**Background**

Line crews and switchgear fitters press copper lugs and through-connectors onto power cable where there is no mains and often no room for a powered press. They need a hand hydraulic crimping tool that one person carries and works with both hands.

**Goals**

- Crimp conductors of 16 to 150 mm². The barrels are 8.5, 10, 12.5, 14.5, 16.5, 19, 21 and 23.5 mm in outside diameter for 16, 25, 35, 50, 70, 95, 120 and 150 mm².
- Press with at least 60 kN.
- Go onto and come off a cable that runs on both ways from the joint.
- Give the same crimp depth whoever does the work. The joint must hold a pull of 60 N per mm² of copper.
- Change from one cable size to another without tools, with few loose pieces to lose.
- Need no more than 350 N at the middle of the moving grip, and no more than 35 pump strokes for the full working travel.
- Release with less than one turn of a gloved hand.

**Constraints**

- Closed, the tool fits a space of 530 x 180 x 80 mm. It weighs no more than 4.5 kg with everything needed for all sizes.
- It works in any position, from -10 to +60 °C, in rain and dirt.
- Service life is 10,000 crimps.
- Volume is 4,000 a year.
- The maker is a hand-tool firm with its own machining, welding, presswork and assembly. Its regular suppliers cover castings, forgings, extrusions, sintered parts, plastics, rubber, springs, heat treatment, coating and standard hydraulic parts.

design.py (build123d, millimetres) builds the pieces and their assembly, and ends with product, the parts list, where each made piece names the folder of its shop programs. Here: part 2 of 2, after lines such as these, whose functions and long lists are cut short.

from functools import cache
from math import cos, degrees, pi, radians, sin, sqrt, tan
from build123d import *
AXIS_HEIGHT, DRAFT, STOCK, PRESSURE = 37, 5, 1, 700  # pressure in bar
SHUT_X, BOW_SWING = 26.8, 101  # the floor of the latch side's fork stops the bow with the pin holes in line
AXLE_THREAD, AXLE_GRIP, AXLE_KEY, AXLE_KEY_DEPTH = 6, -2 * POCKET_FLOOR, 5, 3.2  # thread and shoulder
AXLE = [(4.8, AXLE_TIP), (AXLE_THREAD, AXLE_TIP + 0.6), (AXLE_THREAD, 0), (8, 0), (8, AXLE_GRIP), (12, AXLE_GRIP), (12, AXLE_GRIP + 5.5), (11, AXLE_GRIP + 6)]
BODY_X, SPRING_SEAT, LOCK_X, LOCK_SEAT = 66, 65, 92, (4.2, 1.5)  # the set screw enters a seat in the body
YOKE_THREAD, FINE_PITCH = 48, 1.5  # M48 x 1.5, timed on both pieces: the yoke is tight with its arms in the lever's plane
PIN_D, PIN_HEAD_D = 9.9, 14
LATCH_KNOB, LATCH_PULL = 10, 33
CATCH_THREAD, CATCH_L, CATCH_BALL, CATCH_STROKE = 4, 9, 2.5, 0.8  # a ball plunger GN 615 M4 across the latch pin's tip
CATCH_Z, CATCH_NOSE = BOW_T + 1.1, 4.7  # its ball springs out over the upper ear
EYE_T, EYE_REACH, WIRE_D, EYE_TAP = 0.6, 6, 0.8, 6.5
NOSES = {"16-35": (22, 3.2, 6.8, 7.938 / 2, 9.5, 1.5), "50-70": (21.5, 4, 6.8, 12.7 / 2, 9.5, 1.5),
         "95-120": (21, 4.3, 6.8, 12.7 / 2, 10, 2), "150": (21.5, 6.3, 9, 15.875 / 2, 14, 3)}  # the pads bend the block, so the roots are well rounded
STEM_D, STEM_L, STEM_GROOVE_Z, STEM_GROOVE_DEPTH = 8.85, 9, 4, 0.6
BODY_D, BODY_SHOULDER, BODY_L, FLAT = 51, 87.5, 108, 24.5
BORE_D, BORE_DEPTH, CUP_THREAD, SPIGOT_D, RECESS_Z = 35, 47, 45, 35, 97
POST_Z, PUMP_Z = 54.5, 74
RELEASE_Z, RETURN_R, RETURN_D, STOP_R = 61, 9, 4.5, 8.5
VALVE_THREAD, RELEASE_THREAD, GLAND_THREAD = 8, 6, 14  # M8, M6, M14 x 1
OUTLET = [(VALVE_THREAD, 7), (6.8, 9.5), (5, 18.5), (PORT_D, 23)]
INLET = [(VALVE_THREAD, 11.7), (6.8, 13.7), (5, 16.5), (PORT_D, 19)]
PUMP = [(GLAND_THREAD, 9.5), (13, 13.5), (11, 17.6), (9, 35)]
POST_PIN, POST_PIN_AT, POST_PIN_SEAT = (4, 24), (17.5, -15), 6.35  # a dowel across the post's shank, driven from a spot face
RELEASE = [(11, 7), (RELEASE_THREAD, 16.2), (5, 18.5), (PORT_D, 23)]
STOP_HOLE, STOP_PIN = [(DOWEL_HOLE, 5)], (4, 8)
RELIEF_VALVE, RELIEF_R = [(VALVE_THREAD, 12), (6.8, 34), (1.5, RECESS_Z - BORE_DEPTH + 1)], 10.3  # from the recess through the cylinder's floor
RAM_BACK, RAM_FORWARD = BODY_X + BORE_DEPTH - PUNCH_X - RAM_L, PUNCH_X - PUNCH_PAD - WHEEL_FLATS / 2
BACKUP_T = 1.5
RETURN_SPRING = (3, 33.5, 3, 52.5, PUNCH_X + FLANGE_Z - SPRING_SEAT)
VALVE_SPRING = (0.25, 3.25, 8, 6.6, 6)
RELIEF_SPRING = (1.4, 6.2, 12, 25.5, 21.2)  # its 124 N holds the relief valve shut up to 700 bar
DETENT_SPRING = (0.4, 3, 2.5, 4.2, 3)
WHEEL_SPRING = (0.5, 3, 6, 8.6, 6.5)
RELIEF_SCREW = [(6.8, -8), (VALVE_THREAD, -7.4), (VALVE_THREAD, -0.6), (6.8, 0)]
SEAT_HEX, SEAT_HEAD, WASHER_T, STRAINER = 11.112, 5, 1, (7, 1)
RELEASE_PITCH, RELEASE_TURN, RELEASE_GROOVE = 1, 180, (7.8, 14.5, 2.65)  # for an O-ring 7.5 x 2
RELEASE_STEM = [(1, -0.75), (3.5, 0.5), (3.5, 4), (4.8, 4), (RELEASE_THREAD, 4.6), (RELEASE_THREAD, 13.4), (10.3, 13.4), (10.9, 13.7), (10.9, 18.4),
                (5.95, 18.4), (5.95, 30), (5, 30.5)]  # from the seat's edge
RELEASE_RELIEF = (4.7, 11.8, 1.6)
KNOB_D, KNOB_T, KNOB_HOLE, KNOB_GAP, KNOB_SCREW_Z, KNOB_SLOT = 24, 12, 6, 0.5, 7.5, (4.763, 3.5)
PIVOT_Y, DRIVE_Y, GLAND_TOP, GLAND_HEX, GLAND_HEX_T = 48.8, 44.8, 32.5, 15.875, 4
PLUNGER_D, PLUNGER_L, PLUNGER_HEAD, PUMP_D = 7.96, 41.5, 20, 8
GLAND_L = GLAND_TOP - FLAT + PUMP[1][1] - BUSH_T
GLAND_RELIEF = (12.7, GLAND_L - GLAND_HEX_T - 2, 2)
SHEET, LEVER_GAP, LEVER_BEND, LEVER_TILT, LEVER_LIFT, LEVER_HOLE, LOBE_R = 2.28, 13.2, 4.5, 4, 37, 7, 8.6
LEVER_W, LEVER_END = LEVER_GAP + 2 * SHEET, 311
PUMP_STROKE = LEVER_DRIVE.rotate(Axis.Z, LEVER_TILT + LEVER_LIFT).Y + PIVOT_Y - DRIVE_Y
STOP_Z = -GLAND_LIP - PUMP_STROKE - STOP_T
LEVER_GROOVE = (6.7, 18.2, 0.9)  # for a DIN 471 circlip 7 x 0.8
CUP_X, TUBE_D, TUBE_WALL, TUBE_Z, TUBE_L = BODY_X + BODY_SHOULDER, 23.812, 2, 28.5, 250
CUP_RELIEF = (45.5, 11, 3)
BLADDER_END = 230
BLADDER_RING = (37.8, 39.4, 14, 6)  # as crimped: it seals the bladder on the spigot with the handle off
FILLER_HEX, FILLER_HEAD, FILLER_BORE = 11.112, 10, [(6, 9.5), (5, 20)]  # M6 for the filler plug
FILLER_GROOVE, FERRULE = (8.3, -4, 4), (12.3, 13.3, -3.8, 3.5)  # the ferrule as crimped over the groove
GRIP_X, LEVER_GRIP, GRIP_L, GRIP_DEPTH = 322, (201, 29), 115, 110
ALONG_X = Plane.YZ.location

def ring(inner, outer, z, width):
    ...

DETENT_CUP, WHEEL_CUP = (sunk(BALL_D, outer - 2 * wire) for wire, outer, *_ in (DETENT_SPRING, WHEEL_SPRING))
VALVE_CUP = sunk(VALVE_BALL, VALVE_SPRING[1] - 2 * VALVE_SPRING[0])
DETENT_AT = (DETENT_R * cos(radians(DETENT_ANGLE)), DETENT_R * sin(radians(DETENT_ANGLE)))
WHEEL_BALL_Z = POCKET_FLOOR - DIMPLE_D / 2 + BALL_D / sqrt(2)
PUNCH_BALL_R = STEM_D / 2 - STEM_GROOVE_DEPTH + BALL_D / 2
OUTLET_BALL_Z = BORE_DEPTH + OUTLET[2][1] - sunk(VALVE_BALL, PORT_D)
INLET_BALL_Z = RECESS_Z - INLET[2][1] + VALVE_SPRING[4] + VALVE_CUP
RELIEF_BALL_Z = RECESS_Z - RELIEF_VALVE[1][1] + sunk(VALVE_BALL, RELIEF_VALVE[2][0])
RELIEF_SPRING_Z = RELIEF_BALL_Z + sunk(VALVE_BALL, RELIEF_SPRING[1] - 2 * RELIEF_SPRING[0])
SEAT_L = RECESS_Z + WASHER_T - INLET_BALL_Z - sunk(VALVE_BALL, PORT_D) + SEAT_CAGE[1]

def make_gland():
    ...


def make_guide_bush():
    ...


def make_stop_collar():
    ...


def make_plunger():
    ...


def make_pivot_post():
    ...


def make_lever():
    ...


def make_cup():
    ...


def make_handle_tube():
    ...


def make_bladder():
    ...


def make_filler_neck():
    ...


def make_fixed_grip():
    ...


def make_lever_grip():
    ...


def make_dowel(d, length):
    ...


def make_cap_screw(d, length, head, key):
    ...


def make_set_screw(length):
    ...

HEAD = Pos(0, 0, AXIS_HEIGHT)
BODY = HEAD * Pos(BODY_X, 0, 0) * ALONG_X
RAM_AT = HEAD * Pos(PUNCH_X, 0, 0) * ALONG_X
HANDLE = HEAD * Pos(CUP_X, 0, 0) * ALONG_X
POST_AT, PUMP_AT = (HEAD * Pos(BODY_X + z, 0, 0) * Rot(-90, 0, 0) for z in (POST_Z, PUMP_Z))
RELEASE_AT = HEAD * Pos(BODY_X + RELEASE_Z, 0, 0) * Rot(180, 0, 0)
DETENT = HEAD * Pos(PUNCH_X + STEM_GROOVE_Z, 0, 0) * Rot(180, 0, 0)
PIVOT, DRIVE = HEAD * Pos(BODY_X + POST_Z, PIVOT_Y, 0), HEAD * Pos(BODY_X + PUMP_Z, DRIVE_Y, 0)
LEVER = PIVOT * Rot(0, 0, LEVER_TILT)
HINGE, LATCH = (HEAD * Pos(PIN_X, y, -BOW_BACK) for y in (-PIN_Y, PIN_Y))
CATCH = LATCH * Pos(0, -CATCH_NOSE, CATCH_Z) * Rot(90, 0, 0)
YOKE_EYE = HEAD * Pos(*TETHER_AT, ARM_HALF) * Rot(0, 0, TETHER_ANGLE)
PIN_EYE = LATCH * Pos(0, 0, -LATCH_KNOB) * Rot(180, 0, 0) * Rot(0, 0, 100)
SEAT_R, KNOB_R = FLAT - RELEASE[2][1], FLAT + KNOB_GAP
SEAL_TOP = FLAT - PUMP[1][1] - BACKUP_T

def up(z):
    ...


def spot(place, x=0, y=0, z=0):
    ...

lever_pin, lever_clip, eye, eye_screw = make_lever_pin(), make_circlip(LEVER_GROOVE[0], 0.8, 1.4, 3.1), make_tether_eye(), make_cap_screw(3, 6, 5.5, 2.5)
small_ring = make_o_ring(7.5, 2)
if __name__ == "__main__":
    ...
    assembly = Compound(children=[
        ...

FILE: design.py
        RELEASE_AT * Pos(0, RELEASE_STEM[-2][0] / 2 + 8, KNOB_R + KNOB_SCREW_Z) * Rot(-90, 0, 0) * make_set_screw(8),  # Knob set screw-1
        RELEASE_AT * Pos(STOP_R, 0, FLAT - STOP_HOLE[0][1]) * make_dowel(*STOP_PIN),  # Stop pin-1
        POST_AT * up(FLAT) * make_pivot_post(),  # Pivot post-1
        BODY * Pos(*POST_PIN_AT, POST_Z) * Rot(-90, 0, 0) * make_dowel(*POST_PIN),  # Post pin-1
        PUMP_AT * up(SEAL_TOP - 1.3) * small_ring,  # Small O-ring-2
        PUMP_AT * up(SEAL_TOP) * ring(PUMP_D, PUMP[2][0], 0, BACKUP_T),  # Plunger backup ring-1
        PUMP_AT * up(FLAT - PUMP[1][1]) * make_guide_bush(),  # Guide bush-1
        PUMP_AT * up(GLAND_TOP - GLAND_L) * make_gland(),  # Gland-1

        PUMP_AT * up(GLAND_TOP) * make_plunger(),  # Plunger-1
        PUMP_AT * up(GLAND_TOP + STOP_Z) * make_stop_collar(),  # Stop collar-1
        LEVER * make_lever(),  # Lever-1
        *[place * up(-LEVER_W / 2) * lever_pin for place in (PIVOT, DRIVE)],  # Lever pin
        *[place * up(LEVER_GROOVE[1] + 0.05 - LEVER_W / 2) * Rot(0, 0, turn) * lever_clip for place, turn in ((PIVOT, -20), (DRIVE, -85))],  # Lever circlip
        LEVER * Pos(*LEVER_GRIP, 0) * ALONG_X * make_lever_grip(),  # Lever grip-1
        HANDLE * make_bladder(),  # Bladder-1
        HANDLE * ring(*BLADDER_RING),  # Bladder ring-1
        HANDLE * up(BLADDER_END) * make_filler_neck(),  # Filler neck-1
        HANDLE * up(BLADDER_END + FILLER_HEAD) * ring(6.2, 9.9, 0, WASHER_T),  # Filler washer-1
        HANDLE * up(BLADDER_END + FILLER_HEAD + WASHER_T) * make_cap_screw(6, 8, 10, 5),  # Filler plug-1
        HANDLE * up(BLADDER_END) * ring(*FERRULE),  # Ferrule-1
        HANDLE * make_cup(),  # Cup-1
        HANDLE * up(TUBE_Z) * make_handle_tube(),  # Handle tube-1
        HEAD * Pos(GRIP_X, 0, 0) * ALONG_X * make_fixed_grip(),  # Fixed grip-1
    ])

    X, Y, Z, BACK, DOWN = [1, 0, 0], [0, 1, 0], [0, 0, 1], [-1, 0, 0], [0, 0, -1]

    # Bar of 42CrMo4 is bought quenched and tempered.
    ALLOY, CARBON, FREE, MILD, BLACK, YELLOW = "alloy steel 42CrMo4", "steel C45", "free-cutting steel 11SMnPb30", "mild steel S235", "blackened steel", "#f2c413 paint"
    BALL_PLUNGER = "spring ball plunger GN 615 M4 x 9, 12 to 22 N"

    def made(folder, material, finish=BLACK, *threads):
        return {"folder": folder, "material": material, "finish": finish, "threads": list(threads)}

    def thread(male, d, pitch, start, end):
        start, end = ([0, 0, p] if isinstance(p, (int, float)) else list(p) for p in (start, end))
        return {"male": male, "d": d, "pitch": pitch, "from": start, "to": end}

    def put(*copies, way, travel):
        return {"put": list(copies), "from": way, "travel": travel}

    def fitted(*copies):
        return {"put": list(copies), "in_place": "opened"}

    def slide(name, on, moves, at, axis, span, **more):
        return {"name": name, "type": "slide", "on": on, "moves": moves, "at": at, "axis": axis, "range": span, **more}

    def spring(copy, start, end, place, z, length):
        return {"copy": copy, "from": [start, spot(place, z=z)], "to": [end, spot(place, z=z + length)]}

    def seal(name):
        return {"bought": name, "material": "rubber NBR", "finish": "black rubber"}

    product = {
        "name": "Hand hydraulic crimping tool",
        "yearly": 4000,
        "pieces": {
            "Body": made("body", ALLOY, BLACK, thread(True, YOKE_THREAD, FINE_PITCH, 0, 19), thread(True, CUP_THREAD, FINE_PITCH, 90.5, 99),
                         thread(False, 8, 1.25, BORE_DEPTH, BORE_DEPTH + OUTLET[0][1]), thread(False, 8, 1.25, RECESS_Z, RECESS_Z - INLET[0][1]),
                         thread(False, 8, 1.25, (0, RELIEF_R, RECESS_Z), (0, RELIEF_R, RECESS_Z - RELIEF_VALVE[0][1])),
                         thread(False, GLAND_THREAD, 1, (FLAT, 0, PUMP_Z), (FLAT - PUMP[0][1], 0, PUMP_Z)),
                         thread(False, RELEASE_THREAD, RELEASE_PITCH, (0, RELEASE[0][1] - FLAT, RELEASE_Z), (0, RELEASE[1][1] - FLAT, RELEASE_Z))),
            "Yoke": made("yoke", ALLOY, BLACK, thread(False, YOKE_THREAD, FINE_PITCH, (69, 0, 0), (86.5, 0, 0))),
            "Bow": made("bow", ALLOY),
            "Die wheel": made("die_wheel", ALLOY),
            "Axle screw": made("axle_screw", CARBON, BLACK, thread(True, AXLE_THREAD, 1, 0, AXLE[0][1])),
            "Hinge pin": made("hinge_pin", ALLOY),
            "Latch pin": made("latch_pin", ALLOY, BLACK, thread(False, CATCH_THREAD, 0.7, (0, PIN_D / 2, CATCH_Z), (0, -PIN_D / 2, CATCH_Z))),
            **{f"Punch {size.replace('-', ' to ')}": made(f"punch_{size.replace('-', '_')}", ALLOY) for size in NOSES},
            "Ram": made("ram", ALLOY),
            "Outlet retainer": made("outlet_retainer", FREE, "steel", thread(True, 8, 1.25, 0.3, 6.8)),
            "Relief screw, thread lock": made("relief_screw", FREE, "steel", thread(True, 8, 1.25, 0, RELIEF_SCREW[0][1])),
            "Inlet seat": made("inlet_seat", ALLOY, "steel", thread(True, 8, 1.25, 0, -SEAT_L)),
            "Release stem": made("release_stem", ALLOY, BLACK, thread(True, RELEASE_THREAD, RELEASE_PITCH, RELEASE_STEM[3][1], RELEASE_RELIEF[1])),
            "Release knob": made("release_knob", FREE),
            "Pivot post": made("pivot_post", ALLOY),
            "Gland": made("gland", ALLOY, BLACK, thread(True, GLAND_THREAD, 1, 0, GLAND_RELIEF[1])),
            "Guide bush": made("guide_bush", ALLOY, "steel"),
            "Plunger": made("plunger", ALLOY),
            "Stop collar": made("stop_collar", ALLOY, "steel"),
            "Lever": made("lever", "structural steel S355", YELLOW),
            "Lever pin": made("lever_pin", ALLOY),
            "Cup": made("cup", MILD, YELLOW, thread(False, CUP_THREAD, FINE_PITCH, 0, CUP_RELIEF[1])),
            "Handle tube": made("handle_tube", MILD, YELLOW),
            "Bladder": made("bladder", "rubber NBR", "black rubber"),
            "Filler neck": made("filler_neck", FREE),
            "Fixed grip": made("fixed_grip", "TPE", "#1c1c1c plastic"),
            "Lever grip": made("lever_grip", "TPE", "#1c1c1c plastic"),
            "Return spring": made("return_spring", "spring steel", "steel"),
            "Check spring": made("check_spring", "spring steel", "steel"),
            "Relief spring": made("relief_spring", "spring steel", "steel"),
            "Detent spring": made("detent_spring", "spring steel", "steel"),
            "Wheel spring": made("wheel_spring", "spring steel", "steel"),
            "Check ball": {"bought": "BALL 4"},
            "Detent ball": {"bought": "BALL 3"},
            "Yoke set screw": {"bought": "ISO4026 M4x6", "finish": BLACK},
            "Detent screw, thread lock": {"bought": "ISO4026 M4x3", "finish": BLACK},
            "Knob set screw": {"bought": "ISO4026 M4x8", "finish": BLACK},
            "Tether screw": {"bought": "ISO4762 M3x6", "finish": BLACK},
            "Axle nut": {"bought": "ISO7040 M6", "finish": BLACK},
            "Filler plug": {"bought": "ISO4762 M6x8", "finish": BLACK},
            "Latch catch, thread lock": {"bought": BALL_PLUNGER, "material": FREE, "finish": BLACK, "threads": [thread(True, CATCH_THREAD, 0.7, 0, -CATCH_L)]},
            "Latch catch ball": {"bought": BALL_PLUNGER, "material": "bearing steel 100Cr6", "finish": "chrome"},
            "Bladder ring": {"bought": "crimp ring for 38.5 mm hose, 6 x 0.8", "material": "stainless steel 304", "finish": "stainless steel"},
            "Ferrule": {"bought": "crimp ferrule for 13 mm hose, 0.5 wall", "material": "brass C260", "finish": "brass"},
            "Stop pin": {"bought": "ISO2338 4x8"},
            "Post pin": {"bought": "ISO2338 4x24"},
            "Hinge circlip": {"bought": "circlip DIN 471 10 x 1", "material": "spring steel", "finish": BLACK, "flexible": True},
            "Lever circlip": {"bought": "circlip DIN 471 7 x 0.8", "material": "spring steel", "finish": BLACK, "flexible": True},
            "Tether eye": {"bought": "crimp eye M3 for 0.8 mm wire rope", "material": "stainless steel 304", "finish": "stainless steel"},
            "Sealing washer": {"bought": "copper sealing ring DIN 7603 A 8 x 11.5", "material": "copper", "finish": "copper"},
            "Filler washer": {"bought": "copper sealing ring DIN 7603 A 6 x 10", "material": "copper", "finish": "copper"},
            "Strainer": {"bought": "rimmed mesh filter disc 7 x 1", "material": "stainless steel 304", "finish": "stainless steel"},
            "Ram backup ring": {"bought": "split PTFE backup ring 35 x 29 x 1.5", "material": "PTFE", "finish": "white plastic", "flexible": True},
            "Plunger backup ring": {"bought": "PTFE backup ring 11 x 8 x 1.5", "material": "PTFE", "finish": "white plastic"},
            "Ram O-ring": seal("ORING 29x3.5"),
            "Small O-ring": seal("ORING 7.5x2"),
        },
        "bodies": {
            "frame": ["Body-1"],
            "lever": ["Lever-1", "Lever grip-1", "Lever pin-1", "Lever pin-2", "Lever circlip-1", "Lever circlip-2"],  # the pins are free to turn
            "plunger": ["Plunger-1"],
            "stop collar": ["Stop collar-1"],
            "ram": ["Ram-1", "Ram O-ring-1", "Ram backup ring-1", "Detent spring-1", "Detent screw, thread lock-1"],
            "punch": ["Punch 16 to 35-1"],
            "punch ball": ["Detent ball-2"],
            "outlet ball": ["Check ball-1"],
            "inlet ball": ["Check ball-2"],
            "relief ball": ["Check ball-3"],
            "release": ["Release stem-1", "Small O-ring-1", "Release knob-1", "Knob set screw-1"],
            "latch": ["Latch pin-1", "Latch catch, thread lock-1", "Tether eye-2", "Tether screw-2"],
            "latch ball": ["Latch catch ball-1"],
            "bow": ["Bow-1", "Axle screw-1", "Axle nut-1"],
            "wheel": ["Die wheel-1", "Wheel spring-1"],
            "wheel ball": ["Detent ball-1"],
        },
        "joins": [["Cup-1", "Handle tube-1", "weld"], ["Fixed grip-1", "Handle tube-1", "press"],
                  ["Stop pin-1", "Body-1", "press"], ["Strainer-1", "Inlet seat-1", "press"], ["Pivot post-1", "Body-1", "press"], ["Post pin-1", "Body-1", "press"],
                  ["Bladder ring-1", "Bladder-1", "crimp"], ["Filler neck-1", "Bladder-1", "press"], ["Ferrule-1", "Bladder-1", "crimp"]],
        "joints": [
            {"name": "lever", "type": "hinge", "on": "frame", "moves": "lever", "at": spot(PIVOT), "axis": Z, "range": [0, LEVER_LIFT], "holds_by": "hand"},
            slide("plunger", "frame", "plunger", spot(PUMP_AT, z=FLAT), Y, [0, PUMP_STROKE]),
            {"name": "stop collar", "type": "hinge", "on": "plunger", "moves": "stop collar", "at": spot(PUMP_AT, z=GLAND_TOP + STOP_Z), "axis": Y},
            slide("ram", "frame", "ram", spot(RAM_AT), BACK, [-RAM_BACK, RAM_FORWARD], holds_by="load"),
            # The oil sets how far the check balls lift; only their springs limit it
            slide("outlet", "frame", "outlet ball", spot(BODY, z=OUTLET_BALL_Z), BACK, [0, 1.2], holds_by="load"),
            slide("inlet", "frame", "inlet ball", spot(BODY, z=INLET_BALL_Z), BACK, [0, 1.2], holds_by="load"),
            slide("relief", "frame", "relief ball", spot(BODY, 0, RELIEF_R, RELIEF_BALL_Z), X, [0, 0.5], holds_by="load"),
            {"name": "release", "type": "screw", "on": "frame", "moves": "release", "at": spot(RELEASE_AT, z=FLAT), "axis": DOWN, "pitch": RELEASE_PITCH,
             "range": [0, RELEASE_TURN], "holds_by": ["Small O-ring-1", "Body-1"]},  # when shut, its self-locking thread holds it
            slide("latch", "frame", "latch", spot(LATCH), DOWN, [0, LATCH_PULL], comes_out=True, lifted=True, holds_by=["Latch catch ball-1", "Bow-1"]),
            slide("latch catch", "latch", "latch ball", spot(CATCH), Y, [0, CATCH_STROKE]),
            {"name": "bow", "type": "hinge", "on": "frame", "moves": "bow", "at": spot(HINGE), "axis": Z, "range": [0, BOW_SWING], "after": {"latch": LATCH_PULL}, "holds_by": "hand"},
            {"name": "wheel", "type": "hinge", "on": "bow", "moves": "wheel", "at": spot(HEAD), "axis": Z, "after": {"ram": -RAM_BACK}, "holds_by": ["Detent ball-1", "Bow-1"]},
            slide("wheel detent", "wheel", "wheel ball", spot(HEAD, *DETENT_AT, WHEEL_BALL_Z), Z, [0, 0.6]),
            slide("punch", "ram", "punch", spot(RAM_AT), BACK, [0, 10], comes_out=True, after={"latch": LATCH_PULL, "bow": 90}, holds_by=["Detent ball-2", "Punch 16 to 35-1"]),
            slide("punch detent", "ram", "punch ball", spot(DETENT, z=PUNCH_BALL_R), DOWN, [-0.1, 0.7]),
        ],
        "loops": [{"between": ["plunger", "lever"], "type": "slot", "at": spot(DRIVE), "axis": Z, "along": X}],
        "followers": [{"joint": "wheel detent", "between": ["Detent ball-1", "Bow-1"], "toward": -1},
                      {"joint": "punch detent", "between": ["Detent ball-2", "Punch 16 to 35-1"], "toward": -1},
                      {"joint": "latch catch", "between": ["Latch catch ball-1", "Bow-1", "Yoke-1"], "toward": -1}],
        "stops": [{"joint": "lever", "at": 0, "between": ["Plunger-1", "Gland-1"]},
                  {"joint": "lever", "at": LEVER_LIFT, "between": ["Stop collar-1", "Gland-1"]},
                  {"joint": "ram", "at": -RAM_BACK, "between": ["Ram-1", "Body-1"]},
                  {"joint": "ram", "at": RAM_FORWARD, "between": ["Punch 16 to 35-1", "Die wheel-1"]},
                  {"joint": "release", "at": 0, "between": ["Release stem-1", "Body-1"]},
                  {"joint": "release", "at": RELEASE_TURN, "between": ["Release knob-1", "Stop pin-1"]},
                  {"joint": "bow", "at": 0, "between": ["Bow-1", "Yoke-1"]},
                  {"joint": "bow", "at": BOW_SWING, "between": ["Bow-1", "Yoke-1"]}],
        "springs": [spring("Return spring-1", "frame", "ram", HEAD * ALONG_X, SPRING_SEAT, RETURN_SPRING[4]),
                    spring("Check spring-1", "frame", "outlet ball", BODY, OUTLET_BALL_Z - VALVE_CUP - VALVE_SPRING[4], VALVE_SPRING[4]),
                    spring("Check spring-2", "frame", "inlet ball", BODY, RECESS_Z - INLET[2][1], VALVE_SPRING[4]),
                    spring("Relief spring-1", "relief ball", "frame", BODY * Pos(0, RELIEF_R, 0), RELIEF_SPRING_Z, RELIEF_SPRING[4]),
                    spring("Wheel spring-1", "wheel ball", "wheel", HEAD * Pos(*DETENT_AT), WHEEL_BALL_Z + WHEEL_CUP, WHEEL_SPRING[4]),
                    spring("Detent spring-1", "punch ball", "ram", DETENT, PUNCH_BALL_R + DETENT_CUP, DETENT_SPRING[4])],
        "cables": [{"d": WIRE_D, "finish": "stainless steel", "through": [
            ["frame", spot(YOKE_EYE, EYE_REACH, 0, 1.1), [-1, 0.25, 0]], ["frame", spot(HEAD, 42, 46, 0), [-1, 0.05, -0.5]],
            ["frame", spot(HEAD, 17, 41, -21), [-0.2, -1, -0.4]], ["latch", spot(PIN_EYE, EYE_REACH, 0, 1.1), spot(Rot(0, 0, -100), 0, 1)]]}],
        "order": [
            put("Body-1", way=Z, travel=60),
            put("Check ball-1", way=BACK, travel=70), put("Check spring-1", way=BACK, travel=70), put("Outlet retainer-1", way=BACK, travel=60),
            put("Check ball-3", way=X, travel=55), put("Relief spring-1", way=X, travel=50), put("Relief screw, thread lock-1", way=X, travel=25),
            put("Check spring-2", way=X, travel=35), put("Check ball-2", way=X, travel=30), put("Sealing washer-1", way=X, travel=15),
            put("Inlet seat-1", way=X, travel=25), put("Strainer-1", way=X, travel=10),
            {"group": "stem", "steps": [put("Release stem-1", way=DOWN, travel=10), fitted("Small O-ring-1")]},
            put("@stem", way=DOWN, travel=25), put("Stop pin-1", way=DOWN, travel=10), put("Release knob-1", way=DOWN, travel=15),
            put("Knob set screw-1", way=[0, -1, 0], travel=12),
            put("Small O-ring-2", way=Y, travel=20), put("Plunger backup ring-1", way=Y, travel=20), put("Guide bush-1", way=Y, travel=20),
            {"group": "pump", "steps": [put("Plunger-1", way=Y, travel=10), put("Gland-1", way=[0, -1, 0], travel=45), put("Stop collar-1", way=BACK, travel=12)]},
            put("@pump", way=Y, travel=40), put("Pivot post-1", way=Y, travel=15), put("Post pin-1", way=DOWN, travel=35),
            {"group": "piston", "steps": [put("Ram-1", way=Z, travel=10), fitted("Ram backup ring-1"), fitted("Ram O-ring-1"),
                                          put("Detent ball-2", way=DOWN, travel=15), put("Detent spring-1", way=DOWN, travel=15), put("Detent screw, thread lock-1", way=DOWN, travel=10)]},
            put("@piston", way=BACK, travel=50), put("Return spring-1", way=BACK, travel=50), put("Yoke-1", way=BACK, travel=50),
            put("Yoke set screw-1", way=DOWN, travel=10),
            # Ring and ferrule are crimped in place. Oil is filled, bled and later topped up through the neck, head down and with the handle off
            put("Bladder-1", way=X, travel=15), put("Bladder ring-1", way=X, travel=BLADDER_END), put("Ferrule-1", way=X, travel=10), put("Filler neck-1", way=X, travel=15),
            put("Filler washer-1", way=X, travel=5), put("Filler plug-1", way=X, travel=12),
            {"group": "handle", "steps": [put("Cup-1", way=Z, travel=10), put("Handle tube-1", way=X, travel=15)]},
            put("@handle", way=X, travel=BLADDER_END + 25), put("Fixed grip-1", way=X, travel=120),
            put("Lever-1", way=Y, travel=40), put("Lever pin-1", "Lever pin-2", way=DOWN, travel=25), put("Lever circlip-1", "Lever circlip-2", way=Z, travel=5),
            put("Lever grip-1", way=spot(Rot(0, 0, LEVER_TILT), 1), travel=120),
            {**put("Punch 16 to 35-1", way=BACK, travel=30), "aside": {"Detent ball-2": [0, 0, -STEM_GROOVE_DEPTH - 0.05]}},
            # Ball and spring go in with the wheel, held in its hole by grease
            {"group": "die head", "steps": [put("Bow-1", way=Z, travel=10), put("Detent ball-1", way=Z, travel=25), put("Wheel spring-1", way=Z, travel=25),
                                            put("Die wheel-1", way=Z, travel=25), put("Axle screw-1", way=Z, travel=40), put("Axle nut-1", way=DOWN, travel=10)]},
            put("@die head", way=BACK, travel=40), put("Hinge pin-1", way=DOWN, travel=LATCH_PULL), put("Hinge circlip-1", way=Z, travel=5),
            {"group": "latch pin", "steps": [put("Latch pin-1", way=Z, travel=10), put("Latch catch, thread lock-1", "Latch catch ball-1", way=Y, travel=15),
                                             put("Tether eye-2", way=DOWN, travel=5), put("Tether screw-2", way=DOWN, travel=10)]},
            put("@latch pin", way=DOWN, travel=LATCH_PULL), put("Tether eye-1", way=Z, travel=10), put("Tether screw-1", way=Z, travel=15),
            put("Punch 50 to 70-1", "Punch 95 to 120-1", "Punch 150-1", way=Z, travel=30),
        ],
        "show": [{"move": {"release": RELEASE_TURN}, "seconds": 0.3}, {"move": {"ram": -RAM_BACK}, "seconds": 0.3}, {"move": {"release": 0, "wheel": 360}, "seconds": 1},
                 *[step for k in (1, 2, 3) for step in (
                     {"move": {"lever": LEVER_LIFT, "inlet": 1, "outlet": 0}, "seconds": 0.45},
                     {"move": {"lever": 0, "inlet": 0, "outlet": 1, "ram": (RAM_BACK + RAM_FORWARD) * k / 3 - RAM_BACK}, "seconds": 0.45})],
                 {"move": {"release": RELEASE_TURN, "outlet": 0}, "seconds": 0.3}, {"move": {"ram": -RAM_BACK}, "seconds": 0.4},
                 {"move": {"latch": LATCH_PULL}, "seconds": 0.4}, {"move": {"bow": 90}, "seconds": 0.8}],
        # The reamer goes through body and post once more before their dowel is driven
        "tolerances": {"together": [["Body", "Pivot post"]]},
        "stands": False,
        "beside": ["Punch 50 to 70-1", "Punch 95 to 120-1", "Punch 150-1"],

        "spec": {
            "size": [480, None, None], "grams": 3700, "celsius": [-10, 60],
            "work": [{"drive": "lever", "by": "arm", "out": "plunger", "travel": 12, "newtons": round(PRESSURE / 10 * pi * PUMP_D ** 2 / 4)}],
            "loads": [{"in": "Body-1", "bar": PRESSURE}, {"joint": "lever", "newtons": 250}, {"joint": "ram", "newtons": round(PRESSURE / 10 * pi * BORE_D ** 2 / 4)}],
            "flows": [{"of": "hydraulic oil", "bar": PRESSURE, "in": spot(BODY, z=BORE_DEPTH - 0.5), "out": spot(BODY, 0, -RETURN_R, RECESS_Z - 1),
                       "open": {"release": RELEASE_TURN}, "shut": {"release": 0}, "bore": 0.5},
                      {"of": "hydraulic oil", "bar": PRESSURE, "in": spot(BODY, z=BODY_L), "out": spot(BODY, z=BORE_DEPTH - 0.5),
                       "open": {"inlet": 1, "outlet": 1}, "shut": {"inlet": 0, "outlet": 0}, "bore": 1}],
        },
    }
